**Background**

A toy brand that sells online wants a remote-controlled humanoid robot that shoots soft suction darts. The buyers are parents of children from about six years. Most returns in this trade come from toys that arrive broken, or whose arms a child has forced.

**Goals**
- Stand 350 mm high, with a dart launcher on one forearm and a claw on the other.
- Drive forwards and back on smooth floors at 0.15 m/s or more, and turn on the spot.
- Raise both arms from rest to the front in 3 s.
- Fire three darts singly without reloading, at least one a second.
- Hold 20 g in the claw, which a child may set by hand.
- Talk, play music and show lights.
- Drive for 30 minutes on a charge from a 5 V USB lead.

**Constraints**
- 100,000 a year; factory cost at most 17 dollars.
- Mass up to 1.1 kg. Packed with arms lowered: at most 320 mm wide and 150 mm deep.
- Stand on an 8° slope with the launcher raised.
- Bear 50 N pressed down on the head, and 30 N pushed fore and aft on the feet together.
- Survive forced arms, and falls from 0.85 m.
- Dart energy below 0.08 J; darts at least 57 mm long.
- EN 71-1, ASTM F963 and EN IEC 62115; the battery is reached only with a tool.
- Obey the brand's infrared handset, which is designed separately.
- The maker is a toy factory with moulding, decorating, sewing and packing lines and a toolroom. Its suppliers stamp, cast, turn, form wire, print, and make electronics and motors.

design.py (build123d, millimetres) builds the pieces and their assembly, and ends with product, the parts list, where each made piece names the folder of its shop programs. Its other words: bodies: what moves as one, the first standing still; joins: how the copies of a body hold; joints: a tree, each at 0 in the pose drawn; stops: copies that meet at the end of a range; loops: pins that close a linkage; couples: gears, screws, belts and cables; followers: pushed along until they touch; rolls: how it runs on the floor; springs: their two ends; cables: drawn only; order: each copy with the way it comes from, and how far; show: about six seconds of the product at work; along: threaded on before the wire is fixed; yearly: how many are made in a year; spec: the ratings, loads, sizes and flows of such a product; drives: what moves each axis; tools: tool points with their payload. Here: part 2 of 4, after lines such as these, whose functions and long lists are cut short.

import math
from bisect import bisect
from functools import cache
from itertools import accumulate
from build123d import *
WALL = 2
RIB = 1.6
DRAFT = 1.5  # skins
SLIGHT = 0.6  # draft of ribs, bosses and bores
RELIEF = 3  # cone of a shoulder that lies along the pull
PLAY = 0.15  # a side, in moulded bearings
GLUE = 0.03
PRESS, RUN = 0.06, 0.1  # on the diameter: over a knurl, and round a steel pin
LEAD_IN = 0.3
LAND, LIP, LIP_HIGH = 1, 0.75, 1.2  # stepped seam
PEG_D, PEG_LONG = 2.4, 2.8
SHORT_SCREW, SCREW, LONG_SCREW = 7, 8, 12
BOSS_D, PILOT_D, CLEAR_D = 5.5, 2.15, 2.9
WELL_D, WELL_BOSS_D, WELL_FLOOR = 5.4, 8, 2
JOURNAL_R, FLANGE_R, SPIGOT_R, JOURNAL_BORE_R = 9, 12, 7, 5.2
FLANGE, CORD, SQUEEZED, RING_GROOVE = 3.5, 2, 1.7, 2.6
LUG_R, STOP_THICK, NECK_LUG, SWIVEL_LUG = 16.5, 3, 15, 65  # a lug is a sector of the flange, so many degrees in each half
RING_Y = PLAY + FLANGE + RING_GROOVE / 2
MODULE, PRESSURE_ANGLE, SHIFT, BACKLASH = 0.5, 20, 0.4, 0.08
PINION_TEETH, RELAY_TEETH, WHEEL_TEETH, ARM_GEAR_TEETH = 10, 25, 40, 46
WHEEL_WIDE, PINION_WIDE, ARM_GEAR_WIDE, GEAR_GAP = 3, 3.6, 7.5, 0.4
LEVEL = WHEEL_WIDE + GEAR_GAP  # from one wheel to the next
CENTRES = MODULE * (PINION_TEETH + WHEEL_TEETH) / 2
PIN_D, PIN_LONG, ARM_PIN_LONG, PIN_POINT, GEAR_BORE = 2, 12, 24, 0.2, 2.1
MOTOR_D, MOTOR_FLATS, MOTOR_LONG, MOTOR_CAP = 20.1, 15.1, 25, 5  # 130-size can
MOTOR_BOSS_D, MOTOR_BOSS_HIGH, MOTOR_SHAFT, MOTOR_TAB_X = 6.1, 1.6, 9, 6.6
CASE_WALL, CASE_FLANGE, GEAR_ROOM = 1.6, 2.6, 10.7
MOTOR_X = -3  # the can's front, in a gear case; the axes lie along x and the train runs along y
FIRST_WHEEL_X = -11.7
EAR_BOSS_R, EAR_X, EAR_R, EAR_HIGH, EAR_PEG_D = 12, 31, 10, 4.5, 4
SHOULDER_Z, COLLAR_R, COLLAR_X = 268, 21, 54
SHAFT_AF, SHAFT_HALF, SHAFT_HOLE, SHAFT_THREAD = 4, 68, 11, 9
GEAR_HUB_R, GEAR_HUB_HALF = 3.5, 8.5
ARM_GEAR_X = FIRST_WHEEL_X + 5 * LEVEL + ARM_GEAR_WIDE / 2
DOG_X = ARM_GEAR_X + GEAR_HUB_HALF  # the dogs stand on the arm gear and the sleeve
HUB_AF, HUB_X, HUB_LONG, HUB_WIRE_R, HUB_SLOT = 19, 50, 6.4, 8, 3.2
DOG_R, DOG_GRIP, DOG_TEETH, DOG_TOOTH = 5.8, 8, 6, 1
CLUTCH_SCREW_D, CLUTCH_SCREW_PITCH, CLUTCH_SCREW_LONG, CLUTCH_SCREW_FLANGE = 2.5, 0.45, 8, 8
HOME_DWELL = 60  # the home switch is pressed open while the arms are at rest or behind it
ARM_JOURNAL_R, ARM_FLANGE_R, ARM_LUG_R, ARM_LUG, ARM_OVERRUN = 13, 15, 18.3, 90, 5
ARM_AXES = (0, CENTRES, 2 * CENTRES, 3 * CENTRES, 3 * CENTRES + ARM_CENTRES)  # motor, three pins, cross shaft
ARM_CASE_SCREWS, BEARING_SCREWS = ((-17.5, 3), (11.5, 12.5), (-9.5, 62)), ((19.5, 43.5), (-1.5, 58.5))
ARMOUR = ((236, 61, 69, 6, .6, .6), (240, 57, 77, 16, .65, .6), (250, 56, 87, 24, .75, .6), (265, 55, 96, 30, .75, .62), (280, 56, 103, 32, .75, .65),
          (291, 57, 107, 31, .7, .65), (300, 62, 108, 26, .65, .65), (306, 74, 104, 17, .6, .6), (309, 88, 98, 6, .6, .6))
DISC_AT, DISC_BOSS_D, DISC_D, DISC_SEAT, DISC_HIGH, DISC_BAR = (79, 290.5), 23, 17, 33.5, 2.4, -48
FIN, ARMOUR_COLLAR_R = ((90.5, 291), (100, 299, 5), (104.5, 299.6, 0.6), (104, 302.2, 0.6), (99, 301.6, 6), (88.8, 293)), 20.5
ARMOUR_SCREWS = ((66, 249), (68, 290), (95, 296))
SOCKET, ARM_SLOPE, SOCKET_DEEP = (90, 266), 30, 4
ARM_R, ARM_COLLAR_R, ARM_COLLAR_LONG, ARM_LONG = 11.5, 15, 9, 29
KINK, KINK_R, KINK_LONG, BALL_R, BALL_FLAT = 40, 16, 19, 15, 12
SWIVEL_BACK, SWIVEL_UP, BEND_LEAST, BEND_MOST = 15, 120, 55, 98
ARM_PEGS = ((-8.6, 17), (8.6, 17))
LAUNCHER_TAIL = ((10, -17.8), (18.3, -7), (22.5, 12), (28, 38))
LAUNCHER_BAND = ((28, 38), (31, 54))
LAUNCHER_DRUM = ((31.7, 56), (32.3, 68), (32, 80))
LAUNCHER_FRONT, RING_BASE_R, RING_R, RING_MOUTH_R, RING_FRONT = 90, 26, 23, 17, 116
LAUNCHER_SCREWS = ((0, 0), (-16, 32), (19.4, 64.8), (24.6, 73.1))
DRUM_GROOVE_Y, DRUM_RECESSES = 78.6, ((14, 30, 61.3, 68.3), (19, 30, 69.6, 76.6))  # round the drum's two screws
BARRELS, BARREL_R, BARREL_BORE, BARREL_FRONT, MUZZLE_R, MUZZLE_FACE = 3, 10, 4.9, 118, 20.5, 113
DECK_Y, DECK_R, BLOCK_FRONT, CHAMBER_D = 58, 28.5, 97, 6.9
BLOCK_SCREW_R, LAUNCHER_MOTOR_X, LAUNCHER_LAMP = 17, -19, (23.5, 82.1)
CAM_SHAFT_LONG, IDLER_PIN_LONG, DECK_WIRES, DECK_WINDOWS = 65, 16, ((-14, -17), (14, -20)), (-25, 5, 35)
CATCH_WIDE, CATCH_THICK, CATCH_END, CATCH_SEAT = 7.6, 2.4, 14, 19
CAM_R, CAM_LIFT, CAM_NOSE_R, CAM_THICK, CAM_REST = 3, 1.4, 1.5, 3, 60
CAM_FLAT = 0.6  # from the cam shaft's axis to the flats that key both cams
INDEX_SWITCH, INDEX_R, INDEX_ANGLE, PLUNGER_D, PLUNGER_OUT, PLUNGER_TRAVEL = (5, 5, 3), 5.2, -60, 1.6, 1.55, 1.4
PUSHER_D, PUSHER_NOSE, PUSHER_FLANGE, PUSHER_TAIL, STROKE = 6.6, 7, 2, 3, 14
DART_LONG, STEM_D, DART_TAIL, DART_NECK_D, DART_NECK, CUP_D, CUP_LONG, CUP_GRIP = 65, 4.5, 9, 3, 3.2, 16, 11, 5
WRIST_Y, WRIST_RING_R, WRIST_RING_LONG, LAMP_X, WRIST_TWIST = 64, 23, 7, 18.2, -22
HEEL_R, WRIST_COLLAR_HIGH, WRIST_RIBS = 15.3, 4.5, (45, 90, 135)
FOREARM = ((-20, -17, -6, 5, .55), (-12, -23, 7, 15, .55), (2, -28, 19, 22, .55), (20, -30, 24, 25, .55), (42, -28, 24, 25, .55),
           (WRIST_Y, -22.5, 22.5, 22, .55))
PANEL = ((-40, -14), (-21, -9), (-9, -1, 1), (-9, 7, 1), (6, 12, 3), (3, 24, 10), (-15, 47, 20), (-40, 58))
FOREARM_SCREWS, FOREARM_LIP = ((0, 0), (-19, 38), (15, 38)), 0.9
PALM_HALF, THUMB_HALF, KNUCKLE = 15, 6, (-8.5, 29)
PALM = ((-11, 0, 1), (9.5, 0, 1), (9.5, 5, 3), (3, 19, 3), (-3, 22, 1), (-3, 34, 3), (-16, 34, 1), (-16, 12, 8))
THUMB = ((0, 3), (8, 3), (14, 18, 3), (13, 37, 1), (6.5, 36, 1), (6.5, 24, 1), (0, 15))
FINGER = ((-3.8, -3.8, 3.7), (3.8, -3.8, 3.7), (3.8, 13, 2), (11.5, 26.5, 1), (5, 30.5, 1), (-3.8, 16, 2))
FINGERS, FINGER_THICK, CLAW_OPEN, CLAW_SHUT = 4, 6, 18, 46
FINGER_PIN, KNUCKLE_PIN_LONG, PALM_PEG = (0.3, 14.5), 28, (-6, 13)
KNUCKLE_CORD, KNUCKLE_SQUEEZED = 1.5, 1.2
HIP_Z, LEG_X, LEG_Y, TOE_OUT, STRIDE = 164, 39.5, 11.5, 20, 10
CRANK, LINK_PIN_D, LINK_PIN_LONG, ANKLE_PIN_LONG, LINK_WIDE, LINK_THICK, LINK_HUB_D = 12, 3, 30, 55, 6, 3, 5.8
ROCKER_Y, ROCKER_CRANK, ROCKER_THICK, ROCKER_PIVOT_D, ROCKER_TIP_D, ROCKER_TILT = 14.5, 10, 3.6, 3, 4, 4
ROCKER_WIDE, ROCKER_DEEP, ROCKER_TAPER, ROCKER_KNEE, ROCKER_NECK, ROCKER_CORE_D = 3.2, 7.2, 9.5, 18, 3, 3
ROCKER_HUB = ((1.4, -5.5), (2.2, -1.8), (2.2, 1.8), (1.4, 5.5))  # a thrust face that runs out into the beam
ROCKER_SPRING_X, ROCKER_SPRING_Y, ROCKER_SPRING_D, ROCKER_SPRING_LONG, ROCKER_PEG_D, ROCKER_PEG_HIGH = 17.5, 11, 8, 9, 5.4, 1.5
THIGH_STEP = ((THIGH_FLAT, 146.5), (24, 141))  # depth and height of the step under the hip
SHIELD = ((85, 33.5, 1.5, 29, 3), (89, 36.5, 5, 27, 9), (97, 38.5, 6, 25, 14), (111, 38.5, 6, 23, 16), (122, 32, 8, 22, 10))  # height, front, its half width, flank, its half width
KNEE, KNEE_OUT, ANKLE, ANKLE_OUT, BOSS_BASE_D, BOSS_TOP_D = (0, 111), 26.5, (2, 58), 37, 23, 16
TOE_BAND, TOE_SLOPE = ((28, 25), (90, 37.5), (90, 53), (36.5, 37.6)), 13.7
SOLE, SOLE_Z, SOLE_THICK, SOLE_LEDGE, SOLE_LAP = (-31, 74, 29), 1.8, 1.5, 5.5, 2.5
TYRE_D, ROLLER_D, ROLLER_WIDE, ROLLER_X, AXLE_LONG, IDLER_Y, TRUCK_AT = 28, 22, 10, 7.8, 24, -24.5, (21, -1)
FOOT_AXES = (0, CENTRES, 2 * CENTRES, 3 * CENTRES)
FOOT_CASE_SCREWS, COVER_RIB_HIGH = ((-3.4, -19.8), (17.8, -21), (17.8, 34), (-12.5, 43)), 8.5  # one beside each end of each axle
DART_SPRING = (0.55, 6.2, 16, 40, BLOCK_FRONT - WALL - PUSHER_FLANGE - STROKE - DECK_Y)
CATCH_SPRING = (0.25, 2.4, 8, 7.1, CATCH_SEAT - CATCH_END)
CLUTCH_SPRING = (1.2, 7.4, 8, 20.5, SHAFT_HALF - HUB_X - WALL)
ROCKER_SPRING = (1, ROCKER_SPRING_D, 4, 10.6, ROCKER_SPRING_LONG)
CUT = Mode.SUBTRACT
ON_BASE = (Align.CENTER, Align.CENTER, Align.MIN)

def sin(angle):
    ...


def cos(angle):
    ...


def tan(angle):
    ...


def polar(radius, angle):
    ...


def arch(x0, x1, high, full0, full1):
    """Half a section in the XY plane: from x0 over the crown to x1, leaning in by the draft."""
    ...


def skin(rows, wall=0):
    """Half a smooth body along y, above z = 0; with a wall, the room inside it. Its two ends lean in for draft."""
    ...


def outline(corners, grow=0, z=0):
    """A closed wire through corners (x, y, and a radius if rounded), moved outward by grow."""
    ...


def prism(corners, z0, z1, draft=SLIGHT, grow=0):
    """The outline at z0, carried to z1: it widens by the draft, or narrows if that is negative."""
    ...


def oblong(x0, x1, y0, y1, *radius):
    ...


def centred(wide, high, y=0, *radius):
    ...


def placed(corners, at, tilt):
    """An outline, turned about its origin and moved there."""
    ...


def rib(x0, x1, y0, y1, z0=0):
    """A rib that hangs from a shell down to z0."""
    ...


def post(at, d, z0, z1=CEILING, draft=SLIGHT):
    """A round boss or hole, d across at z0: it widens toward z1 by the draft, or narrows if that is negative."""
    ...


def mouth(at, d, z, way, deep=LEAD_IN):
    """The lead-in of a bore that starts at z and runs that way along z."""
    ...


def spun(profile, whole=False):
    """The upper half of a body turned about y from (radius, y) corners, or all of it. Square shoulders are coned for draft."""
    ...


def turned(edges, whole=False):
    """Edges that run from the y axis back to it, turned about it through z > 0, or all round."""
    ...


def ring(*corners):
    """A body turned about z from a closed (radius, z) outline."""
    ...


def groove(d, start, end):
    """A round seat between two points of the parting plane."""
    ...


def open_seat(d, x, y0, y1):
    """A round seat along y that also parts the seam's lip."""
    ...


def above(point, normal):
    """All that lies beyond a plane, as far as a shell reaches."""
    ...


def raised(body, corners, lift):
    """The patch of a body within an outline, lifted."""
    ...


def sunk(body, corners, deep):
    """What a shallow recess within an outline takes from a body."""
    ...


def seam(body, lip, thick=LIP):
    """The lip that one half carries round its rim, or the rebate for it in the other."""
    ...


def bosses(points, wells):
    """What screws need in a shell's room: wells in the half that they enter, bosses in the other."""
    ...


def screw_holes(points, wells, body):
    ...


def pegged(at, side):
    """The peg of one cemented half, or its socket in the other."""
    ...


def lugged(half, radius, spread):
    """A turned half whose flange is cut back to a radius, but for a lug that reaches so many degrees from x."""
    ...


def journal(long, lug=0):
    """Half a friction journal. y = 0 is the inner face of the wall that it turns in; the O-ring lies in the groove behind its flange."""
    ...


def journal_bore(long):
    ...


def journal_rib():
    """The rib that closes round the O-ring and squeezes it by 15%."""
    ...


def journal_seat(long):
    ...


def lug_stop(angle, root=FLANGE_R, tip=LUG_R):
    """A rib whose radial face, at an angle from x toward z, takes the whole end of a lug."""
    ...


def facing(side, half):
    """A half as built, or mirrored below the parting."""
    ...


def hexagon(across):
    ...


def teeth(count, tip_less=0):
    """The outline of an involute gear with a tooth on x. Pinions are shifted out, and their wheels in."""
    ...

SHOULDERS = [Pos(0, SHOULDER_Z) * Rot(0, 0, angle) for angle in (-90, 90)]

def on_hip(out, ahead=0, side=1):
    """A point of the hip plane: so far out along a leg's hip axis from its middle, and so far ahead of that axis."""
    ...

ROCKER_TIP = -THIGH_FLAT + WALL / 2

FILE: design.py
def make_rocker():
    """A die-cast see-saw whose ball tips run in a slot of each thigh. Its springs balance the weight's push to splay the legs"""
    half, tip = ROCKER_THICK / 2, on_hip(ROCKER_TIP, -ROCKER_CRANK, -1)
    front, back, pad = ROCKER_Y - ROCKER_WIDE / 2, ROCKER_Y + ROCKER_WIDE / 2, (ROCKER_SPRING_Y, ROCKER_SPRING_X)
    shoulder = [tuple(on_hip(ROCKER_TIP - ROCKER_NECK, way * ROCKER_TIP_D / 2 - ROCKER_CRANK, -1))[:2] for way in (-1, 1)]
    arm = ((back, ROCKER_KNEE, 6), *shoulder, (front, ROCKER_KNEE, 6))
    beam = (*arm, *((x, -y, *radius) for x, y, *radius in reversed(arm)))
    hub = [(ROCKER_Y + way * x, way * y) for way in (1, -1) for x, y in ROCKER_HUB]
    with BuildPart() as rocker:
        add([prism(beam, 0, z, -2 * DRAFT) for z in (ROCKER_DEEP, -half)])
        add([above((0, 0, ROCKER_DEEP - half), (0, way * sin(ROCKER_TAPER), cos(ROCKER_TAPER))) for way in (1, -1)], mode=CUT)  # deepest over the pivot
        add(groove(3.2, on_hip(ROCKER_TIP - ROCKER_NECK - 1, -ROCKER_CRANK, -1), tip))
        with Locations(tip):
            Sphere(ROCKER_TIP_D / 2)
        add([post(pad, ROCKER_SPRING_D, 0, -half, -2 * DRAFT), post(pad, ROCKER_PEG_D, -half, -half - ROCKER_PEG_HIGH, -5)])
        add(post(pad, ROCKER_CORE_D, 0, -half - ROCKER_PEG_HIGH, 2 * DRAFT), mode=CUT)
        mirror(about=Plane.XZ)
        add([prism(hub, 0, way * half, -2 * DRAFT) for way in (1, -1)])
        add(groove(ROCKER_PIVOT_D, (ROCKER_Y - 4.2, 0), (ROCKER_Y + 4.2, 0)))
    return rocker.part


# ======== Gears and gear cases

def wheel_x(stage):
    """Where a stage's wheel begins along its pin."""
    return FIRST_WHEEL_X + stage * LEVEL


def make_pinion():
    with BuildPart() as pinion:
        extrude(teeth(PINION_TEETH, 0.1), PINION_WIDE, dir=(0, 0, 1))
        Hole((PIN_D - PRESS) / 2)
    return pinion.part


def double_gear(pinion):
    """A wheel, and a pinion of so many teeth, which idle on a pin."""
    end = WHEEL_WIDE + PINION_WIDE
    with BuildPart() as gear:
        extrude(teeth(WHEEL_TEETH), WHEEL_WIDE, dir=(0, 0, 1))
        extrude(Pos(0, 0, WHEEL_WIDE) * teeth(pinion, 0.1), PINION_WIDE, dir=(0, 0, 1))
        add(post((0, 0), 4, 0, -0.15, 0))  # thrust collar
        add(ring((4.2, 0), (4.3, 0.9), (4.4, 1), (7.6, 1), (7.7, 0.9), (7.8, 0)), mode=CUT)
        if pinion == RELAY_TEETH:
            add(ring((2.4, end), (2.5, WHEEL_WIDE + 0.6), (4.2, WHEEL_WIDE + 0.6), (4.3, end)), mode=CUT)
        add(post((0, 0), GEAR_BORE, -1, end, 0), mode=CUT)
    return gear.part


def make_compound_gear():
    return double_gear(PINION_TEETH)


def make_relay_gear():
    return double_gear(RELAY_TEETH)


def make_arm_pinion():
    end, collar = WHEEL_WIDE + ARM_GEAR_WIDE, 0.5
    with BuildPart() as gear:
        extrude(teeth(RELAY_TEETH), WHEEL_WIDE, dir=(0, 0, 1))
        extrude(Pos(0, 0, WHEEL_WIDE) * teeth(PINION_TEETH, 0.1), ARM_GEAR_WIDE, dir=(0, 0, 1))
        add(post((0, 0), 4, end, end + collar, 0))
        add([post((0, 0), PIN_D + 0.06, end / 2, z) for z in (0, end + collar)], mode=CUT)
    return gear.part


def make_output_gear():
    """Pressed on the knurl of a roller axle or the cam shaft."""
    with BuildPart() as gear:
        extrude(teeth(WHEEL_TEETH), WHEEL_WIDE, dir=(0, 0, 1))
        add(ring((3, 0), (3.2, 1), (7.6, 1), (7.8, 0)), mode=CUT)
        Hole((PIN_D - PRESS) / 2)
        add(mouth((0, 0), PIN_D - PRESS, WHEEL_WIDE, -1), mode=CUT)
    return gear.part


def make_arm_gear():
    """Pressed on the cross shaft; its hubs are the shaft's bearings."""
    half, bore = ARM_GEAR_WIDE / 2, hexagon(SHAFT_AF - 0.06)
    with BuildPart() as gear:
        extrude(teeth(ARM_GEAR_TEETH), half, dir=(0, 0, 1), both=True)
        add([post((0, 0), 2 * GEAR_HUB_R, way * half, way * GEAR_HUB_HALF, -SLIGHT) for way in (1, -1)])
        add([ring((4.5, way * half), (4.6, way * 1.3), (8.7, way * 1.3), (8.8, way * half)) for way in (1, -1)], mode=CUT)
        add([prism(bore, -half, half, 0), *(prism(bore, way * half, way * GEAR_HUB_HALF) for way in (1, -1))], mode=CUT)
    return gear.part


def cam_outline(base, lobes=1, dwell=0):
    """Straight flanks rise from a base circle to noses at even steps. The first nose is on x, and stays up for so many degrees."""
    top, centre, edges = CAM_R + CAM_LIFT, CAM_R + CAM_LIFT - CAM_NOSE_R, []
    flank = math.degrees(math.acos((base - CAM_NOSE_R) / centre))

    def arc(radius, start, end, about=(0, 0)):
        return Edge.make_three_point_arc(*(Vector(about) + Vector(polar(radius, angle)) for angle in (start, (start + end) / 2, end)))

    for first in (360 * k / lobes for k in range(lobes)):
        last = first + dwell
        rise, fall = arc(CAM_NOSE_R, first - flank, first, polar(centre, first)), arc(CAM_NOSE_R, last, last + flank, polar(centre, last))
        edges += [Edge.make_line(polar(base, first - flank), rise @ 0), rise, *([arc(top, first, last)] if dwell else []), fall,
                  Edge.make_line(fall @ 1, polar(base, last + flank)), arc(base, last + flank, first + 360 / lobes - flank)]
    return Face(Wire(edges))


def make_shaft_sleeve():
    """Carries the right dog out of the gear case, and the cam of the home switch."""
    long = DOG_X + ARM_GEAR_X - GEAR_HUB_HALF
    with BuildPart() as sleeve:
        extrude(cam_outline(GEAR_HUB_R, dwell=HOME_DWELL), CAM_THICK, dir=(0, 0, 1))
        add(post((0, 0), 2 * GEAR_HUB_R - 0.1, CAM_THICK, long, -SLIGHT))
        add([prism(hexagon(SHAFT_AF + 0.04), 0, CAM_THICK, 0), post((0, 0), SHAFT_AF / cos(30) + 0.1, CAM_THICK, long)], mode=CUT)
    return sleeve.part


def make_cross_shaft():
    """Hexagon bar, tapped at each end for the screw that draws up a clutch spring."""
    major, core = CLUTCH_SCREW_D / 2, (CLUTCH_SCREW_D - CLUTCH_SCREW_PITCH) / 2
    thread, floor = SHAFT_HALF - SHAFT_THREAD, SHAFT_HALF - SHAFT_HOLE
    with BuildPart() as shaft:
        with BuildSketch():
            RegularPolygon(SHAFT_AF / 2, 6, major_radius=False)
        extrude(amount=SHAFT_HALF)
        add(ring((SHAFT_AF / 2 - 0.2, SHAFT_HALF), (SHAFT_AF / 2 + 0.8, SHAFT_HALF), (SHAFT_AF / 2 + 0.8, SHAFT_HALF - 1)), mode=CUT)  # lead-in
        add(ring((0, SHAFT_HALF), (major, SHAFT_HALF), (major, thread), (core, thread), (core, floor + core / tan(59)), (0, floor)), mode=CUT)
        mirror(about=Plane.XY)
    return shaft.part


def face_teeth(turn):
    """Clutch teeth on z = 0. Their greased flanks rise at about 30 degrees."""
    half = 180 / DOG_TEETH
    root, crest = tan(0.8 * half), tan(0.16 * half)
    sections = [Wire.make_polygon([(r, -r * root, 0), (r, r * root, 0), (r, r * crest, DOG_TOOTH), (r, -r * crest, DOG_TOOTH)]) for r in (3.2, DOG_R - 0.6)]
    tooth = Solid.make_loft(sections, ruled=True)
    return [tooth.rotate(Axis.Z, 2 * half * (k + turn)) for k in range(DOG_TEETH)]


def make_clutch_dog():
    """A tube that is keyed on the hexagon and doesn't slide; z = 0 is the root of its teeth."""
    long = HUB_X - DOG_TOOTH - DOG_X
    with BuildPart() as dog:
        add([post((0, 0), 2 * DOG_R, 0, -WALL, 0), post((0, 0), 2 * GEAR_HUB_R + 0.8, -WALL, -long, -SLIGHT)])
        add(face_teeth(0.5))
        add([prism(hexagon(SHAFT_AF + 0.04), 0, -DOG_GRIP, 0), post((0, 0), SHAFT_AF / cos(30) + 0.1, -DOG_GRIP, -long)], mode=CUT)
    return dog.part


def make_arm_hub():
    """Its hexagon slides in the shoulder armour when the clutch slips; z = 0 is the root of its teeth. The arm's leads are laid into its open slot."""
    with BuildPart() as hub:
        add(prism(hexagon(HUB_AF), 0, -HUB_LONG, -SLIGHT))
        add(prism(hexagon(HUB_AF - 3.2), -WALL, -HUB_LONG), mode=CUT)
        add(face_teeth(0))
        add([post((0, 0), SHAFT_AF / cos(30) + RUN, 0, -WALL, 0), prism(oblong(-HUB_AF, -DOG_R - 0.4, -HUB_SLOT / 2, HUB_SLOT / 2, 1), 0, -HUB_LONG)], mode=CUT)
    return hub.part


def left_wall(axes):
    """The stepped side of a train's room, seen along the pull: each wheel has a wall at its back."""
    corners = [(wheel_x(0) - 0.7, -4.2)]
    for stage, y in enumerate(axes[1:-1]):
        corners += [(corners[-1][0], y + GEAR_ROOM), (wheel_x(stage + 1) - GEAR_GAP, y + GEAR_ROOM)]
    return corners


def foot_room():
    left, step, end = left_wall(FOOT_AXES), FOOT_AXES[2] - 3.7, FOOT_AXES[-1] + GEAR_ROOM
    near, far = MOTOR_X - CASE_WALL, wheel_x(2) + WHEEL_WIDE + 0.6
    return (near, -4.2), (near, step), (far, step), (far, end), (left[-1][0], end), *left[::-1]


def arm_room(last_r, tongue):
    """The train doubles back: its second and third pins each carry two gears. A tongue between two of their wheels keeps the first gear in place."""
    left, first, third, end = left_wall(ARM_AXES), ARM_AXES[2] - GEAR_ROOM, ARM_AXES[3] - 3.7, ARM_AXES[-1] + last_r
    near, back, relay, far = MOTOR_X - CASE_WALL, wheel_x(3) - GEAR_GAP, wheel_x(3) + WHEEL_WIDE + PINION_WIDE + 0.25, wheel_x(5) + ARM_GEAR_WIDE + GEAR_GAP
    step = ((near, first + tongue), (back, first + tongue), (back, first)) if tongue else ((near, first),)
    left[-1] = (wheel_x(5) - GEAR_GAP, left[-1][1])
    return (near, -4.2), *step, (relay, first), (relay, third), (far, third), (far, end), (left[-1][0], end), *left[::-1]


MOTOR_ROOM = oblong(MOTOR_X - 0.05, MOTOR_X + MOTOR_LONG + 0.15, -MOTOR_FLATS / 2 - 0.12, MOTOR_FLATS / 2 + 0.12)
MOTOR_HIGH = MOTOR_D / 2 + 0.1


def pin_x(stage):
    return wheel_x(stage) + (WHEEL_WIDE + PINION_WIDE - PIN_LONG) / 2


def case_body(room, high):
    return [prism(room, 0, high + CASE_WALL, -SLIGHT, CASE_WALL), prism(MOTOR_ROOM, 0, MOTOR_HIGH + CASE_WALL, -SLIGHT, CASE_WALL - 0.2)]


def case_rooms(room, high, axes, pins=(PIN_LONG, PIN_LONG)):
    """The rooms of gears and motor, the seats of the motor's boss and the pins, and the way to the motor's terminals."""
    end = MOTOR_X + MOTOR_LONG
    return [prism(room, 0, high, -SLIGHT), prism(MOTOR_ROOM, 0, MOTOR_HIGH, -SLIGHT),
            groove(MOTOR_BOSS_D + 0.1, (MOTOR_X - 2, 0), (MOTOR_X + 1, 0)), prism(oblong(end - 1, end + 6, -3.25, 3.25), 0, MOTOR_HIGH - 1.5, -SLIGHT),
            *(groove(PIN_D + 0.04, (pin_x(stage) - 0.1, y), (pin_x(stage) + long + 0.1, y)) for stage, (y, long) in enumerate(zip(axes[1:], pins)))]


HOME_SWITCH = (CAM_THICK / 2 - DOG_X, ARM_AXES[-1] - INDEX_R)  # the middle of its face, in the arm case


def arm_case(side):
    last_r, top, (x, y), (long, wide, thick) = MODULE * ARM_GEAR_TEETH / 2 + 0.7, ARM_AXES[-1], HOME_SWITCH, INDEX_SWITCH
    with BuildPart() as case:
        add(prism(((-21, -1, 3), (-15, -7, 1), (-4, -7), (15.5, 8), (15.5, 30), (23, 39, 2), (23, 47, 2), (16.5, 47), (16.5, top + 14.5, 3),
                   (-13, top + 14.5, 3), (-13, y), (x - 4.2, y, 0.5), (x - 4.2, y - long - 1, 0.5), (-13, y - long - 1), (-13, 35), (-16.5, 24), (-16.5, 8),
                   (-21, 7, 1)), 0, CASE_FLANGE, -SLIGHT))
        add(case_body(arm_room(last_r, 0), last_r))
        if side > 0:
            add([post(at, BOSS_D, SCREW - 0.5, 1) for at in BEARING_SCREWS])
        add(case_rooms(arm_room(last_r, 7), last_r, ARM_AXES, (PIN_LONG, ARM_PIN_LONG, ARM_PIN_LONG)), mode=CUT)
        add(groove(2 * (GEAR_HUB_R + 0.05), (-15, top), (18, top)), mode=CUT)
        add([Pos(x, 0) * prism(oblong(-half, half, low, y + 1), 0, deep, 0)
             for half, low, deep in ((wide / 2 + GLUE, y - long - GLUE, thick / 2 + GLUE), (2.1, y - long - 2, 0.5))], mode=CUT)  # the home switch and its terminals
        add([post(at, CLEAR_D, 0, CASE_FLANGE, 0) for at in ARM_CASE_SCREWS], mode=CUT)
        add([post(at, PILOT_D, 0, SCREW - 0.5, -SLIGHT) if side > 0 else post(at, CLEAR_D, 0, CASE_FLANGE, 0) for at in BEARING_SCREWS], mode=CUT)
    return facing(side, case.part)


def make_arm_case_front():
    return arm_case(1)


def make_arm_case_back():
    return arm_case(-1)


# The foot's truck: z = 0 is the height of its axles, and y runs straight ahead although the toes turn out
AXLES = (FOOT_AXES[-1], IDLER_Y)
AXLE_X = ROLLER_X + ROLLER_WIDE / 2 + 3.2 - AXLE_LONG
TRUCK_IN_FOOT = Pos(*TRUCK_AT, TYRE_D / 2) * Rot(0, 0, -TOE_OUT - 90) * Pos(-ROLLER_X, -sum(AXLES) / 2)


def tyre_way(y, reach=TYRE_D / 2 + 0.8):
    return oblong(ROLLER_X - ROLLER_WIDE / 2 - 0.4, ROLLER_X + ROLLER_WIDE / 2 + 0.4, y - reach, y + reach)


def axle_seats():
    return [groove(PIN_D + 0.1, (AXLE_X - 0.2, y), (AXLE_X + AXLE_LONG + 0.2, y)) for y in AXLES]


def make_left_gear_cover():
    """Its axle seats carry the robot's weight; ribs beside the tyres tie them to the motor's room."""
    (front, rear), (inner, outer), motor = AXLES, (x for x, _ in tyre_way(0)[:2]), MOTOR_FLATS / 2 + 0.5
    with BuildPart() as cover:
        add(prism(((-10, rear - 3, 1), (21.5, rear - 3, 2), (21.5, front + 3, 2), (inner - 0.9, front + 3), (inner - 0.9, front + 13, 1), (-8, front + 13, 1),
                   (-16, front + 9, 2), (-16.5, 20), (-16.5, 6), (-11, -15)), 0, CASE_FLANGE, -SLIGHT))
        add(case_body(foot_room(), GEAR_ROOM))
        add([prism(oblong(x, x + RIB, *span), 0, COVER_RIB_HIGH, -SLIGHT)
             for x, span in ((inner - RIB - 0.2, (rear - 2.5, -motor)), (outer + 0.2, (rear - 2.5, -motor)), (outer + 0.2, (motor, front + 2.5)))])
        add([*case_rooms(foot_room(), GEAR_ROOM, FOOT_AXES), *axle_seats(), *(prism(tyre_way(y), 0, 5) for y in AXLES)], mode=CUT)
        add([post(at, CLEAR_D, 0, CASE_FLANGE, 0) for at in FOOT_CASE_SCREWS], mode=CUT)
    return cover.part


def make_right_gear_cover():
    return make_left_gear_cover().mirror(Plane.YZ)


def sole_plate(z0, z1, grow):
    """The sole's outline between two heights above the floor, widening upward."""
    def plan(z):
        out = grow + (z - z0) * tan(DRAFT)
        half = Pos(0, 0, z) * arch(SOLE[0] - out, SOLE[1] + out, SOLE[2] + out, .6, .68)
        return Wire([half, half.mirror(Plane.XZ)])
    return Solid.make_loft([plan(z0), plan(z1)], ruled=True)


def make_left_sole():
    """Its upper side is the lower half of the gear case."""
    floor, back = SOLE_Z + SOLE_THICK - TYRE_D / 2, TRUCK_IN_FOOT.inverse()
    ends = [(x, y) for stage, y in enumerate(FOOT_AXES[1:-1]) for x in (pin_x(stage) + 0.6, pin_x(stage) + PIN_LONG - 0.6)]
    ends += [(x, y) for y in AXLES for x in (AXLE_X + 0.6, AXLE_X + AXLE_LONG - 0.8)] + [(ROLLER_X - ROLLER_WIDE / 2 - 2.2, y) for y in AXLES]
    with BuildPart() as walls:
        add([prism(foot_room(), 0, floor, SLIGHT, CASE_WALL), prism(MOTOR_ROOM, 0, floor, SLIGHT, CASE_WALL - 0.2)])
        add([*(post(at, 4.4, 0, floor) for at in ends), *(post(at, BOSS_D, 0, floor) for at in FOOT_CASE_SCREWS)])
        add([*(room.mirror(Plane.XY) for room in case_rooms(foot_room(), GEAR_ROOM + 0.01, FOOT_AXES)), *axle_seats()], mode=CUT)
        add([post(at, PILOT_D, 0, floor, -SLIGHT) for at in FOOT_CASE_SCREWS], mode=CUT)
    with BuildPart() as sole:
        add(back * sole_plate(SOLE_Z, SOLE_LEDGE + 0.5, -0.2))
        add(back * sole_plate(SOLE_LEDGE, SOLE_LEDGE + SOLE_THICK, SOLE_LAP))
        add(back * sole_plate(SOLE_Z + SOLE_THICK, SOLE_LEDGE + 2 * SOLE_THICK, -0.2 - SOLE_THICK), mode=CUT)
        add(walls.part)
        add([prism(tyre_way(y, 10.5), floor - 2, 1) for y in AXLES], mode=CUT)
    return sole.part


def make_right_sole():
    return make_left_sole().mirror(Plane.YZ)


def make_roller():
    """Pressed on the knurl of its axle; the tyre is stretched over it."""
    r, half, bore = ROLLER_D / 2, ROLLER_WIDE / 2, (PIN_D - PRESS) / 2
    with BuildPart() as roller:
        add(ring((bore, 0), (bore, half - LEAD_IN), (bore + LEAD_IN, half), (2.6, half), (2.7, 0.9), (r - 1.6, 0.9), (r - 1.5, half), (r - 0.06, half), (r, 0)))
        mirror(about=Plane.XY)
    return roller.part

def make_idler_wheel():
    """Hard and crowned, so that it slides sideways when the robot turns."""
    r, half, bore = TYRE_D / 2, ROLLER_WIDE / 2, (PIN_D - PRESS) / 2
    with BuildPart() as wheel:
        add(ring((bore, 0), (bore, half - LEAD_IN), (bore + LEAD_IN, half), (2.6, half), (2.7, 0.9), (r - 1.8, 0.9), (r - 1.7, half), (r - 0.7, half), (r - 0.2, half - 1), (r, 0)))
        mirror(about=Plane.XY)
    return wheel.part


def make_tyre():
    r, half, bore = TYRE_D / 2, ROLLER_WIDE / 2 - 0.2, 0.965 * ROLLER_D / 2
    with BuildPart() as tyre:
        add(ring((bore, 0), (bore + 0.06, half), (r - 1, half), (r - 0.1, half - 1), (r, 0)))
        mirror(about=Plane.XY)
    return tyre.part


def wire_pin(long):
    """A pointed shaft; a straight knurl is rolled on it under each piece that is pressed on."""
    with BuildPart() as pin:
        Cylinder(PIN_D / 2, long, align=ON_BASE)
        chamfer(pin.edges().filter_by(GeomType.CIRCLE), PIN_POINT)
    return pin.part


def make_axle():
    return wire_pin(AXLE_LONG)


def coil(wire, outer, _coils, _free, fitted):
    with BuildPart() as spring:
        Cylinder(outer / 2, fitted, align=ON_BASE)
        Hole(outer / 2 - wire)
    return spring.part


def make_dart_spring():
    return coil(*DART_SPRING)


def make_released_dart_spring():
    return coil(*DART_SPRING[:4], DART_SPRING[4] + STROKE)


def make_catch_spring():
    return coil(*CATCH_SPRING)


def make_clutch_spring():
    return coil(*CLUTCH_SPRING)


def make_rocker_spring():
    return coil(*ROCKER_SPRING)


# ======== Shoulder armour and upper arm. An arm's y runs down the arm, and its x to the side that the elbow bends to

ARM_ROOT = Pos(*SOCKET) * Rot(0, 0, -90 - ARM_SLOPE)
SWIVEL = Pos(0, -SOCKET_DEEP - WALL) * Rot(0, 0, 180)
ELBOW = Pos(0, ARM_LONG) * Rot(0, 0, -KINK) * Pos(0, KINK_LONG)


@cache
def armour(wall=0):
    """The shell, with the collar that carries on the torso's."""
    r, start = ARMOUR_COLLAR_R - wall, COLLAR_X + 2 * PLAY - ARM_JOURNAL_R * tan(RELIEF) + wall
    with BuildPart() as body:
        add(skin(ARMOUR, wall))
        add(SHOULDERS[0] * spun(((r, start), (r, COLLAR_X + 11))))
    return body.part


def armour_half(side):
    axis, wall_x, across = SHOULDERS[0], COLLAR_X - WALL - PLAY, HUB_AF + 0.24
    corner = across / 2 / cos(30) + 0.1
    start, end, rim = wall_x - FLANGE - 1, HUB_X + HUB_LONG + 4.5, ARM_LUG_R if side > 0 else ARM_FLANGE_R
    seat = Pos(start, SHOULDER_Z) * Rot(0, 90, 90) * prism(hexagon(across), 0, end - start, 0)
    pivot = spun(((rim, wall_x - FLANGE - PLAY), (rim, wall_x - PLAY), (ARM_JOURNAL_R, wall_x - PLAY), (ARM_JOURNAL_R, COLLAR_X + 1.8)))
    stops = [] if side > 0 else [lug_stop(SWIVEL_LUG + SWIVEL_BACK).mirror(Plane.YZ), lug_stop(SWIVEL_LUG + SWIVEL_UP - 180), rib(FLANGE_R, LUG_R - 1, RING_Y - 0.9, RING_Y + 0.9)]
    with BuildPart() as room:
        add(armour(WALL))
        if side > 0:
            add(post(DISC_AT, DISC_BOSS_D - 2 * WALL, DISC_SEAT - WALL, 15, DRAFT))
            add(post(DISC_AT, 6.4, DISC_SEAT - 4), mode=CUT)
        add([ARM_ROOT * SWIVEL * feature for feature in (rib(-17.5, 17.5, -WALL + 0.2, 0), journal_rib(), *stops)], mode=CUT)
        add(bosses(ARMOUR_SCREWS, side < 0), mode=CUT)
    with BuildPart() as half:
        add(armour())
        add(axis * (lugged(pivot, ARM_FLANGE_R, ARM_LUG) if side > 0 else pivot))
        if side > 0:
            add([post(DISC_AT, DISC_BOSS_D - 1, DISC_SEAT, 15, 2 * DRAFT), raised(skin(ARMOUR), FIN, 1.2)])
        add(room.part, mode=CUT)
        add(seam(armour(), side > 0), mode=Mode.ADD if side > 0 else CUT)
        add([seat, prism(oblong(start, end, SHOULDER_Z - corner, SHOULDER_Z + corner), 0, -2 * LIP_HIGH, 0)], mode=CUT)
        add(ARM_ROOT * groove(2 * (ARM_COLLAR_R + 0.4), (0, 0.05 - SOCKET_DEEP), (0, 30)), mode=CUT)
        add(ARM_ROOT * SWIVEL * journal_seat(2 * WALL), mode=CUT)
        add(screw_holes(ARMOUR_SCREWS, side < 0, skin(ARMOUR)), mode=CUT)
        if side > 0:
            add(post(DISC_AT, EAR_PEG_D + 2 * GLUE, DISC_SEAT - 3, DISC_SEAT, 0), mode=CUT)
    return facing(side, half.part)


@cache
def make_left_armour_front():
    return armour_half(1)


@cache
def make_left_armour_back():
    return armour_half(-1)


def make_right_armour_front():
    return make_left_armour_front().mirror(Plane.YZ)


def make_right_armour_back():
    return make_left_armour_back().mirror(Plane.YZ)


def make_shoulder_disc():
    r, peg = DISC_D / 2, EAR_PEG_D / 2
    with BuildPart() as disc:
        add(ring((0, -2.8), (peg - 0.3, -2.8), (peg, -2.5), (peg, 0), (r, 0), (r - 0.2, DISC_HIGH - 0.6), (r - 0.8, DISC_HIGH), (r - 2, DISC_HIGH),
                 (r - 2.3, DISC_HIGH - 0.7), (0, DISC_HIGH - 0.7)))
        add(prism(centred(DISC_D - 3.6, 3), 1, DISC_HIGH + 0.5, -5))
    return disc.part


def arm_tube(radius, start):
    """Half of the kinked tube, from a place on the swivel's axis to the elbow."""
    with BuildLine() as path:
        FilletPolyline((0, start), (0, ARM_LONG), ELBOW.position, radius=KINK_R)
    section = Face(Wire([Edge.make_three_point_arc((-radius, start, 0), (0, start, radius), (radius, start, 0)),
                         Edge.make_line((radius, start), (-radius, start))]))
    return Solid.sweep(section, path.wire())


def ball(radius, flat):
    dome = turned([Edge.make_three_point_arc((0, -radius), (radius, 0), (0, radius))])
    return ELBOW * Rot(0, 0, KINK - (BEND_LEAST + BEND_MOST) / 2) * dome.cut(above((0, 0, flat), (0, 0, 1)))


def upper_arm(side):
    """The halves are pegged and cemented together."""
    start, outlet = 0.1 - SOCKET_DEEP, ELBOW * Rot(0, 0, KINK - (BEND_LEAST + BEND_MOST) / 2)
    with BuildPart() as room:
        add(arm_tube(ARM_R - WALL, ARM_COLLAR_LONG - 3))
        add(spun(((ARM_COLLAR_R - WALL, start + WALL), (ARM_COLLAR_R - WALL, ARM_COLLAR_LONG - WALL - 0.3), (ARM_R - WALL - 0.5, ARM_COLLAR_LONG - 0.5))))
        add(ball(BALL_R - WALL, BALL_FLAT - WALL))
        add([post(at, 5, 0) for at in ARM_PEGS], mode=CUT)
    with BuildPart() as half:
        add(arm_tube(ARM_R, 2))
        add(spun(((ARM_COLLAR_R, start), (ARM_COLLAR_R, ARM_COLLAR_LONG - 1), (ARM_R - 0.5, ARM_COLLAR_LONG + 1))))
        add(ball(BALL_R, BALL_FLAT))
        add(SWIVEL * journal(WALL + 1.8, SWIVEL_LUG).mirror(Plane.YZ))
        add(room.part, mode=CUT)
        add([SWIVEL * journal_bore(3 * WALL), ELBOW * post((0, 0), WELL_BOSS_D + 0.5, 5, BALL_FLAT, 0), outlet * groove(7, (0, 8), (0, 20))], mode=CUT)
        add([pegged(at, side) for at in ARM_PEGS], mode=Mode.ADD if side > 0 else CUT)
    return facing(side, half.part)


def make_upper_arm_pegged():
    return upper_arm(1)


def make_upper_arm_socketed():
    return upper_arm(-1)


# ======== Forearms: the origin is the elbow

ELBOW_SEAT = BALL_FLAT + SQUEEZED


def elbow_bosses(wells):
    """The cheek that squeezes an O-ring against the elbow ball, and the pivot that passes through it."""
    return [post((0, 0), 12.5, ELBOW_SEAT), *([] if wells else [post((0, 0), WELL_BOSS_D + 0.1, BALL_FLAT - WALL - 0.3)])]


def elbow_mouth(extra):
    """The upper arm meets this cone at both ends of its swing; its kink needs some extra degrees."""
    swing, middle = (BEND_MOST + extra - BEND_LEAST) / 2, (BEND_MOST + extra + BEND_LEAST) / 2 - KINK
    radius = (ARM_R + 0.2) / cos(swing)
    return Rot(0, 0, 180 + middle) * spun(((radius + 6.5 * tan(swing), 6.5), (radius + 40 * tan(swing), 40)), whole=True)


def lamp_seat(x, y):
    return open_seat(3 + 2 * GLUE, x, y - 4, y + 4)


@cache
def launcher(wall=0):
    def moved(profile):
        return [(r - wall * 1.04, y) for r, y in profile]
    tail, band, drum, front = moved(LAUNCHER_TAIL), moved(LAUNCHER_BAND), moved(LAUNCHER_DRUM), LAUNCHER_FRONT - wall
    tail[:2] = [(r - wall * inward, y + wall * ahead) for (r, y), inward, ahead in zip(LAUNCHER_TAIL, (0.7, 1), (1, 0.5))]
    nose = [drum[-1], (drum[-1][0] - 0.4, front - 5), (drum[-1][0] - 3 + wall * 0.6, front - 0.3), (0, front + 1)]
    return turned([Edge.make_line((0, tail[0][1] - 0.5), tail[0]), Edge.make_spline(tail), Edge.make_line(*band), Edge.make_line(band[-1], drum[0]),
                   Edge.make_three_point_arc(*drum), *(Edge.make_line(a, b) for a, b in zip(nose, nose[1:]))])


def launcher_half(side):
    deck, drum, (lamp_x, lamp_y) = DECK_Y - WALL, LAUNCHER_DRUM[-1][0], LAUNCHER_LAMP
    with BuildPart() as room:
        add(launcher(WALL))
        add([rib(-40, 40, deck - RIB - 0.3, deck - 0.3), rib(-40, 40, DECK_Y + 0.3, DECK_Y + RIB + 0.3), rib(lamp_x - 4, 40, lamp_y, lamp_y + RIB)], mode=CUT)
        add(groove(2 * (DECK_R - 1), (0, deck - 5), (0, DECK_Y + 5)))
        add([*bosses(LAUNCHER_SCREWS, side < 0), *elbow_bosses(side < 0)], mode=CUT)
        add(rib(-1, 1, deck - 1, DECK_Y + 1, DECK_R - 1.8), mode=CUT)  # keys the deck
        add(rib(-12, 12, LAUNCHER_FRONT - WALL - 3.4, LAUNCHER_FRONT - WALL - 1.8, RING_BASE_R - 1), mode=CUT)  # backs the muzzle ring
    with BuildPart() as half:
        add(launcher())
        add(room.part, mode=CUT)
        add(seam(launcher(), side > 0), mode=Mode.ADD if side > 0 else CUT)
        add([elbow_mouth(4), groove(2 * (RING_BASE_R + 0.1), (0, LAUNCHER_FRONT - WALL - 1), (0, LAUNCHER_FRONT + 3)), lamp_seat(lamp_x, lamp_y)], mode=CUT)
        add(Rot(-90, 0, 0) * Rot(0, 0, 90) * ring((drum - 0.5, DRUM_GROOVE_Y), (drum + 1, DRUM_GROOVE_Y - 1.4), (drum + 1, DRUM_GROOVE_Y + 1.4)), mode=CUT)
        if side < 0:
            add([sunk(launcher(), oblong(*recess, 3.2), 0.7) for recess in DRUM_RECESSES], mode=CUT)
        add(screw_holes(LAUNCHER_SCREWS, side < 0, launcher()), mode=CUT)
    return facing(side, half.part)


def make_launcher_top():
    return launcher_half(1)


def make_launcher_bottom():
    return launcher_half(-1)


def make_launcher_band():
    """Half of the band."""
    (r0, y0), (r1, y1) = LAUNCHER_BAND
    with BuildPart() as band:
        with BuildSketch():
            with BuildLine():
                Polyline((r1 + 1.4, y1 - 0.1), (r1 + GLUE, y1), (r0 + GLUE, y0), (r0 + 1.2, y0 + 0.1))
                ThreePointArc((r0 + 1.2, y0 + 0.1), ((r0 + r1) / 2 + 2, (y0 + y1) / 2), (r1 + 1.4, y1 - 0.1))
            make_face()
        revolve(axis=Axis((0, 0, 0), (0, -1, 0)), revolution_arc=180)
    return band.part


# The launcher's works: z runs from the elbow to the muzzle
BARREL_ANGLES = [360 * k / BARRELS for k in range(BARRELS)]
BLOCK_SCREWS = [polar(BLOCK_SCREW_R, angle) for angle in (60, -60)]
MUZZLE_PEGS = [polar(BLOCK_SCREW_R, angle) for angle in (-60, 60, 180)]
IDLER = (LAUNCHER_MOTOR_X / 2, math.sqrt(CENTRES**2 - (LAUNCHER_MOTOR_X / 2) ** 2))
FIRST_WHEEL_Y = DECK_Y - WALL - GEAR_GAP
CAP_FLOOR = FIRST_WHEEL_Y - 4 * LEVEL
CAP_BACK = CAP_FLOOR - CASE_WALL - 1.4
INDEX_CAM_Y, RELEASE_CAM_Y = CAP_BACK - 0.2 - CAM_THICK, BLOCK_FRONT + 0.1
MUZZLE_BACK = BLOCK_FRONT + CATCH_THICK + 0.3


def make_muzzle_ring():
    back, step = LAUNCHER_FRONT - WALL, RING_FRONT - 8
    with BuildPart() as part:
        add(ring((RING_BASE_R - 1.8, back - 1.6), (RING_BASE_R + 1.4, back - 1.6), (RING_BASE_R + 1.4, back - 0.3), (RING_BASE_R, back - 0.3),
                 (RING_BASE_R - 1.3, step - 1), (RING_R + 0.3, step + 0.5),
                 (RING_R, RING_FRONT - 1), (RING_R - 1, RING_FRONT), (RING_MOUTH_R + 1, RING_FRONT), (RING_MOUTH_R, RING_FRONT - 1),
                 (RING_MOUTH_R, MUZZLE_FACE + 0.1),
                 (RING_MOUTH_R + 1.6, MUZZLE_FACE + 0.1), (RING_MOUTH_R + 1.8, RING_FRONT - 1.8), (RING_R - 1.8, RING_FRONT - 1.8), (RING_R - 1.5, step - 0.5),
                 (RING_BASE_R - 3, step - 2)))
    return part.part


def make_muzzle_plate():
    """Its barrels guide the darts, and their rear ends hold the catches down. The muzzle ring keeps it on its pegs."""
    with BuildPart() as plate:
        add(ring((0, MUZZLE_FACE), (MUZZLE_R - 1.3, MUZZLE_FACE), (MUZZLE_R - 0.3, MUZZLE_FACE - 1), (MUZZLE_R, MUZZLE_BACK), (MUZZLE_R - RIB, MUZZLE_BACK),
                 (MUZZLE_R - 2, MUZZLE_FACE - RIB), (0, MUZZLE_FACE - RIB)))
        with PolarLocations(BARREL_R, BARRELS):
            add([post((0, 0), 7.6, BARREL_FRONT, MUZZLE_FACE, DRAFT), post((0, 0), 7.6, MUZZLE_BACK, MUZZLE_FACE - RIB)])
            add(post((0, 0), BARREL_BORE, MUZZLE_BACK, BARREL_FRONT), mode=CUT)
        add([post(at, 4.4, BLOCK_FRONT, MUZZLE_FACE - RIB) for at in MUZZLE_PEGS])
        add([post(at, PEG_D + 0.1, BLOCK_FRONT, BLOCK_FRONT + 3, 0) for at in MUZZLE_PEGS], mode=CUT)
    return plate.part


def make_barrel_block():
    """Three spring chambers, and the guides of the catches"""
    back, guide = BLOCK_FRONT - WALL, CATCH_WIDE / 2 + PLAY
    with BuildPart() as block:
        add(post((0, 0), 2 * MUZZLE_R, back, BLOCK_FRONT, -DRAFT))
        with PolarLocations(BARREL_R, BARRELS):
            add(post((0, 0), CHAMBER_D + 3.1, DECK_Y, back))
            add([post((0, 0), CHAMBER_D, back, DECK_Y), post((0, 0), BARREL_BORE, back, BLOCK_FRONT, 0)], mode=CUT)
        with PolarLocations(0, BARRELS):
            add([prism(oblong(7, CATCH_END + 1, y, y + RIB), BLOCK_FRONT, MUZZLE_BACK, -DRAFT) for y in (guide, -guide - RIB)])
            add(prism(oblong(CATCH_SEAT, MUZZLE_R - 0.2, -1.6, 1.6), BLOCK_FRONT, MUZZLE_BACK, -DRAFT))
        add([post(at, BOSS_D, DECK_Y, back) for at in BLOCK_SCREWS])
        add([post(at, PILOT_D, DECK_Y, DECK_Y + 20, -SLIGHT) for at in BLOCK_SCREWS], mode=CUT)
        add(prism(oblong(LAUNCHER_MOTOR_X + 3.5, LAUNCHER_MOTOR_X + 5.5, -3, 3), DECK_Y + MOTOR_LONG + 0.1, back))  # holds the motor down
        add([post(at, PEG_D, BLOCK_FRONT, BLOCK_FRONT + PEG_LONG, 0) for at in MUZZLE_PEGS])
        add(post((0, 0), GEAR_BORE, back, BLOCK_FRONT, 0), mode=CUT)
    return block.part


def make_launcher_deck():
    """Seats the dart springs and the motor, and lies between two ribs of the shell"""
    back, flat = DECK_Y - WALL, MOTOR_FLATS / 2 + 0.05
    with BuildPart() as deck:
        with BuildSketch(Plane.XY.offset(back)):
            Circle(DECK_R)
            with Locations((0, DECK_R), (0, -DECK_R)):
                Rectangle(2.4, 4, mode=CUT)
            with Locations((0, 0), *BLOCK_SCREWS):
                Circle(GEAR_BORE / 2, mode=CUT)
            with Locations(*BLOCK_SCREWS):
                Circle(CLEAR_D / 2, mode=CUT)
            with Locations((LAUNCHER_MOTOR_X, 0)):
                Circle(MOTOR_BOSS_D / 2 + 0.05, mode=CUT)
            with Locations(*DECK_WIRES):
                Circle(2.5, mode=CUT)  # wires pass
            with Locations(*(polar(DECK_R - 7, angle) for angle in DECK_WINDOWS)):
                Circle(4.5, mode=CUT)
        extrude(amount=WALL)
        with PolarLocations(BARREL_R, BARRELS):
            add(post((0, 0), 4.7, DECK_Y, DECK_Y + DART_SPRING[4] - PUSHER_TAIL - 1, -SLIGHT))  # stops the pusher 1 past its cocked place
        with Locations((LAUNCHER_MOTOR_X, 0)):
            add([prism(oblong(-3, 3, y, y + RIB), DECK_Y, DECK_Y + 9, -SLIGHT) for y in (MOTOR_HIGH, -MOTOR_HIGH - RIB)])
            add(prism(oblong(flat, flat + 1.2, -2.5, 2.5), DECK_Y, DECK_Y + 9, -SLIGHT))
        add(post(IDLER, PIN_D + 0.04, back, back + 1.2, 0), mode=CUT)
    return deck.part


def make_launcher_gear_cap():
    top = DECK_Y - WALL
    rooms = (((0, 0), GEAR_ROOM), (IDLER, GEAR_ROOM), ((LAUNCHER_MOTOR_X, 0), 4.2))
    with BuildPart() as cap:
        add([post(at, 2 * (r + CASE_WALL), CAP_FLOOR - CASE_WALL, top, 1) for at, r in rooms])
        with BuildSketch(Plane.XY.offset(top)):
            for at in BLOCK_SCREWS:
                SlotCenterPoint((at[0] * 0.8, at[1] * 0.8), at, 7)
        extrude(amount=-WALL)
        add([post(at, 2 * r, CAP_FLOOR, top, 1) for at, r in rooms], mode=CUT)
        add([post(at, 5, CAP_BACK, CAP_FLOOR - CASE_WALL) for at in ((0, 0), IDLER)])
        add(Rot(0, 0, INDEX_ANGLE) * prism(oblong(INDEX_R, INDEX_R + INDEX_SWITCH[0], -2, 2), CAP_BACK, CAP_FLOOR - CASE_WALL))  # pad for the index switch
        add([post((0, 0), GEAR_BORE, CAP_BACK, CAP_FLOOR, 0), post(IDLER, PIN_D + 0.04, CAP_FLOOR - 1, CAP_FLOOR, 0)], mode=CUT)
        add([post(at, CLEAR_D, top - WALL, top, 0) for at in BLOCK_SCREWS], mode=CUT)
    return cap.part


def cam_flat(z0, z1):
    return prism(oblong(CAM_FLAT, PIN_D, -PIN_D, PIN_D), z0, z1, 0)


def make_cam_shaft():
    """Two flats in one plane key the cams to each other, and their shoulders stop them."""
    with BuildPart() as shaft:
        add(wire_pin(CAM_SHAFT_LONG))
        add([cam_flat(0, CAM_THICK), cam_flat(RELEASE_CAM_Y - INDEX_CAM_Y, CAM_SHAFT_LONG)], mode=CUT)
    return shaft.part


def keyed_cam(lobes):
    with BuildPart() as cam:
        extrude(cam_outline(CAM_R, lobes), CAM_THICK, dir=(0, 0, 1))
        add(post((0, 0), PIN_D - PRESS, 0, CAM_THICK, 0).cut(cam_flat(0, CAM_THICK)), mode=CUT)
    return cam.part


def make_release_cam():
    """Its one lobe lifts the catches in turn"""
    return keyed_cam(1)


def make_index_cam():
    """Opens the index switch within 16 degrees of each of the three places where the release cam is between two catches"""
    return keyed_cam(BARRELS)


def make_catch():
    """Slides along x. The outer edge of its eye drops into the dart's neck; the bevel lets a dart push in"""
    wide, half = CATCH_WIDE / 2, CATCH_THICK / 2
    eye = oblong(BARREL_R - STEM_D / 2 - CAM_LIFT - 0.35, BARREL_R + DART_NECK_D / 2 + 0.1, -2.5, 2.5, 2.3)
    with BuildPart() as catch:
        add(prism(((CAM_R + 0.03, -1.2, 1), (6.2, -wide), (CATCH_END, -wide), (CATCH_END, wide), (6.2, wide), (CAM_R + 0.03, 1.2, 1)), -half, half, 0))
        add(groove(1.7, (CATCH_END, 0), (CATCH_END + 2, 0)))
        add([prism(eye, 0, -half, 0), prism(eye, 0, half, 22)], mode=CUT)
    return catch.part


def make_pusher():
    """z = 0 is the seat of its spring"""
    with BuildPart() as pusher:
        add(ring((0, -PUSHER_TAIL), (1.9, -PUSHER_TAIL), (2.3, 0), (PUSHER_D / 2, 0), (PUSHER_D / 2, PUSHER_FLANGE), (1.45, PUSHER_FLANGE),
                 (1.35, PUSHER_FLANGE + PUSHER_NOSE),
                 (0, PUSHER_FLANGE + PUSHER_NOSE)))
        add(post((0, 0), 2, -PUSHER_TAIL, 0.5, -DRAFT), mode=CUT)
    return pusher.part


def make_dart_stem():
    """Along y from its tail."""
    r, neck, end = STEM_D / 2, DART_NECK_D / 2, DART_LONG - CUP_LONG + CUP_GRIP
    profile = ((0, 0), (r - 0.7, 0), (r, 1.5), (r, DART_TAIL - 0.05), (neck, DART_TAIL), (neck, DART_TAIL + DART_NECK), (r, DART_TAIL + DART_NECK + 1.5),
               (r, end - 0.5), (r - 0.5, end), (0, end))
    with BuildPart() as stem:
        with BuildSketch():
            Polygon(*profile, align=None)
        revolve(axis=Axis.Y)
    return stem.part


def make_dart_cup():
    """Moulded over the stem's end, to which it fuses."""
    r, bore = CUP_D / 2, STEM_D / 2
    with BuildPart() as cup:
        with BuildSketch(Plane.XZ):
            with BuildLine():
                Polyline((1, CUP_LONG - 3.6), (0, CUP_LONG - 3.6), (0, CUP_GRIP), (bore - 0.5, CUP_GRIP), (bore, CUP_GRIP - 0.5),
                         (bore, 0), (3.3, 0), (3.4, 5.6))
                ThreePointArc((3.4, 5.6), (6, 7.5), (r, CUP_LONG - 0.8))
                Polyline((r, CUP_LONG - 0.8), (r, CUP_LONG), (r - 0.7, CUP_LONG))
                ThreePointArc((r - 0.7, CUP_LONG), (4.4, 8.5), (1, CUP_LONG - 3.6))
            make_face()
        revolve(axis=Axis.Z)
    return cup.part


WRIST = Pos(0, WRIST_Y - WALL) * Rot(0, 0, 180)
PALM_Y = WRIST_Y + RIB + 0.4


def forearm_half(side):
    proud = tuple((y, x0 - 0.8, x1, high + 0.8, full) for y, x0, x1, high, full in FOREARM)
    with BuildPart() as room:
        add(skin(FOREARM, WALL))
        add([*bosses(FOREARM_SCREWS, side < 0), *elbow_bosses(side < 0), WRIST * journal_rib()], mode=CUT)
    with BuildPart() as half:
        add(skin(FOREARM))
        add(raised(skin(proud), PANEL, 0))
        add(room.part, mode=CUT)
        add(seam(skin(FOREARM), side > 0, FOREARM_LIP), mode=Mode.ADD if side > 0 else CUT)
        add([elbow_mouth(2), WRIST * journal_seat(2 * WALL), *(lamp_seat(x, WRIST_Y) for x in (-LAMP_X, LAMP_X))], mode=CUT)
        add(screw_holes(FOREARM_SCREWS, side < 0, skin(FOREARM)), mode=CUT)
    return facing(-side, half.part)


def make_forearm_top():
    return forearm_half(1)


def make_forearm_bottom():
    return forearm_half(-1)


def make_wrist_ring():
    """Held by the palm's shoulder and keyed by the two lamps that light it. Ribs part the channel between its rim and its inner collar."""
    r, long, collar, high = WRIST_RING_R, WRIST_RING_LONG, HEEL_R + 0.2, WRIST_COLLAR_HIGH
    with BuildPart() as part:
        add(ring((FLANGE_R + 0.2, 0), (r, 0), (r - 0.1, long - 0.8), (r - 0.8, long), (r - 1.7, long), (r - 1.9, RIB), (collar + 1.3, RIB), (collar + 1.2, high),
                 (collar + 0.05, high), (collar, RIB), (FLANGE_R + 0.2, RIB)))
        add([prism(placed(oblong(collar + 0.6, r - 1, -0.65, 0.65), (0, 0), side * angle), RIB, high - 0.6, -DRAFT) for angle in WRIST_RIBS for side in (1, -1)])
        add([post((side * (LAMP_X + 0.7), 0), 5.8, RIB, high, -DRAFT) for side in (1, -1)])
        add([post((side * LAMP_X, 0), 3.1, long, 0) for side in (1, -1)], mode=CUT)
    return part.part


def palm(half, draft, wall=0):
    """The back of the hand, whose heel is rounded to turn inside the wrist ring."""
    heel = spun(((HEEL_R - wall, -1), (HEEL_R - wall, WRIST_COLLAR_HIGH), (HEEL_R + 9 - wall, 17), (HEEL_R + 12, 40)), whole=True)
    return prism(PALM, 0, half, -draft, -wall).intersect(heel).solid()


def palm_half(side):
    """Palm and thumb. The origin is at the wrist ring's floor; the fingers open until they meet its back."""
    slot, wrist = FINGERS * FINGER_THICK / 2 + 0.2, Pos(0, WRIST_Y - PALM_Y - WALL) * Rot(0, 0, 180)
    with BuildPart() as room:
        add([palm(slot, DRAFT, 1.9), prism(THUMB, 0, THUMB_HALF - RIB, -DRAFT, -RIB)])
        add(prism(((-14.1, 23), (-2, 23), (-2, 36), (-14.1, 36)), 0, slot, -SLIGHT))
        add(post(PALM_PEG, 4.6, 0), mode=CUT)
    with BuildPart() as half:
        add([palm(PALM_HALF, SLIGHT), prism(THUMB, 0, THUMB_HALF, -DRAFT), wrist * journal(WALL + RIB + 1.5)])
        add([room.part, wrist * journal_bore(3 * WALL + 1)], mode=CUT)
        add([post(KNUCKLE, PIN_D + 2 * GLUE, slot, KNUCKLE_PIN_LONG / 2 + 0.1, 0),
             post(KNUCKLE, PIN_D + 2.6 * KNUCKLE_CORD, slot, FINGERS * FINGER_THICK / 2 + KNUCKLE_SQUEEZED, 0)], mode=CUT)
        add(pegged(PALM_PEG, side), mode=Mode.ADD if side > 0 else CUT)
    return facing(side, half.part)


def make_palm_pegged():
    return palm_half(1)


def make_palm_socketed():
    return palm_half(-1)


def make_finger():
    """Four are pinned and cemented into a block, which two O-rings brake on the knuckle pin."""
    with BuildPart() as room:
        add(prism(FINGER, 0, FINGER_THICK - WALL, -SLIGHT, -RIB))
        add([post((0, 0), 6, 0), post(FINGER_PIN, 6, 0)], mode=CUT)
    with BuildPart() as finger:
        add(prism(FINGER, 0, FINGER_THICK, -2 * DRAFT))
        add(room.part, mode=CUT)
        add(post(FINGER_PIN, PIN_D + 2 * GLUE, 0, FINGER_THICK, 0), mode=CUT)
        add(post((0, 0), GEAR_BORE, 0, FINGER_THICK, 0), mode=CUT)
    return facing(-1, finger.part)


# ======== Legs and feet. A half's x is forward, y up, and z away from the leg's middle plane

HIP = (0, HIP_Z)
LINK_TOP, LINK_FOOT = (CRANK, HIP_Z), (ANKLE[0] + CRANK, ANKLE[1])
ANKLE_BORE = WELL_BOSS_D + 0.65
TOE = Pos(*TOE_BAND[0]) * Rot(0, 0, TOE_SLOPE) * Rot(0, 90, 0)


def shield(wall=0):
    rows = [(y, front - wall, max(flat - wall / 2, 0.6), flank - wall / 2, wide - wall) for y, front, flat, flank, wide in SHIELD[bool(wall):]]
    rows[-1] = (rows[-1][0] - wall, *rows[-1][1:])
    sections = []
    for k, (y, front, flat, flank, wide) in enumerate(rows):
        lean = tan(DRAFT) * ((k == 0) - (k == len(rows) - 1))
        corners = (12, 0), (front, 0), (front - flat * tan(2 * DRAFT), flat), (flank, wide), (12.5, wide)
        sections.append(Wire.make_polygon([(x, y + lean * z, z) for x, z in corners]))
    return Solid.make_loft(sections, ruled=True)


def joint_disc(at, out, base, wall=0):
    """The boss on a knee or an ankle: a cone that ends at a height, with a ring groove in its face."""
    big, small = BOSS_BASE_D / 2 - wall, BOSS_TOP_D / 2 - wall / 2
    face = [] if wall else [(small - 1.3, out), (small - 1.6, out - 0.7), (small - 3, out - 0.7), (small - 3.3, out)]
    return Pos(*at) * ring((0, base), (big + (out - base) * tan(DRAFT) - 0.3, base), (big - 0.3, out - 4.5 - wall / 2),
                           (small, out - wall), *face, (0, out - wall))


def hip_step(wall=0):
    """The flat and the step that the hip ball lies against."""
    (flat, top), (out, low) = THIGH_STEP
    side = Face(outline(((top, flat), (low, out), (low, 40), (200, 40), (200, flat)), wall))
    return Solid.extrude(Plane.YZ.offset(-40) * side, (80, 0, 0))
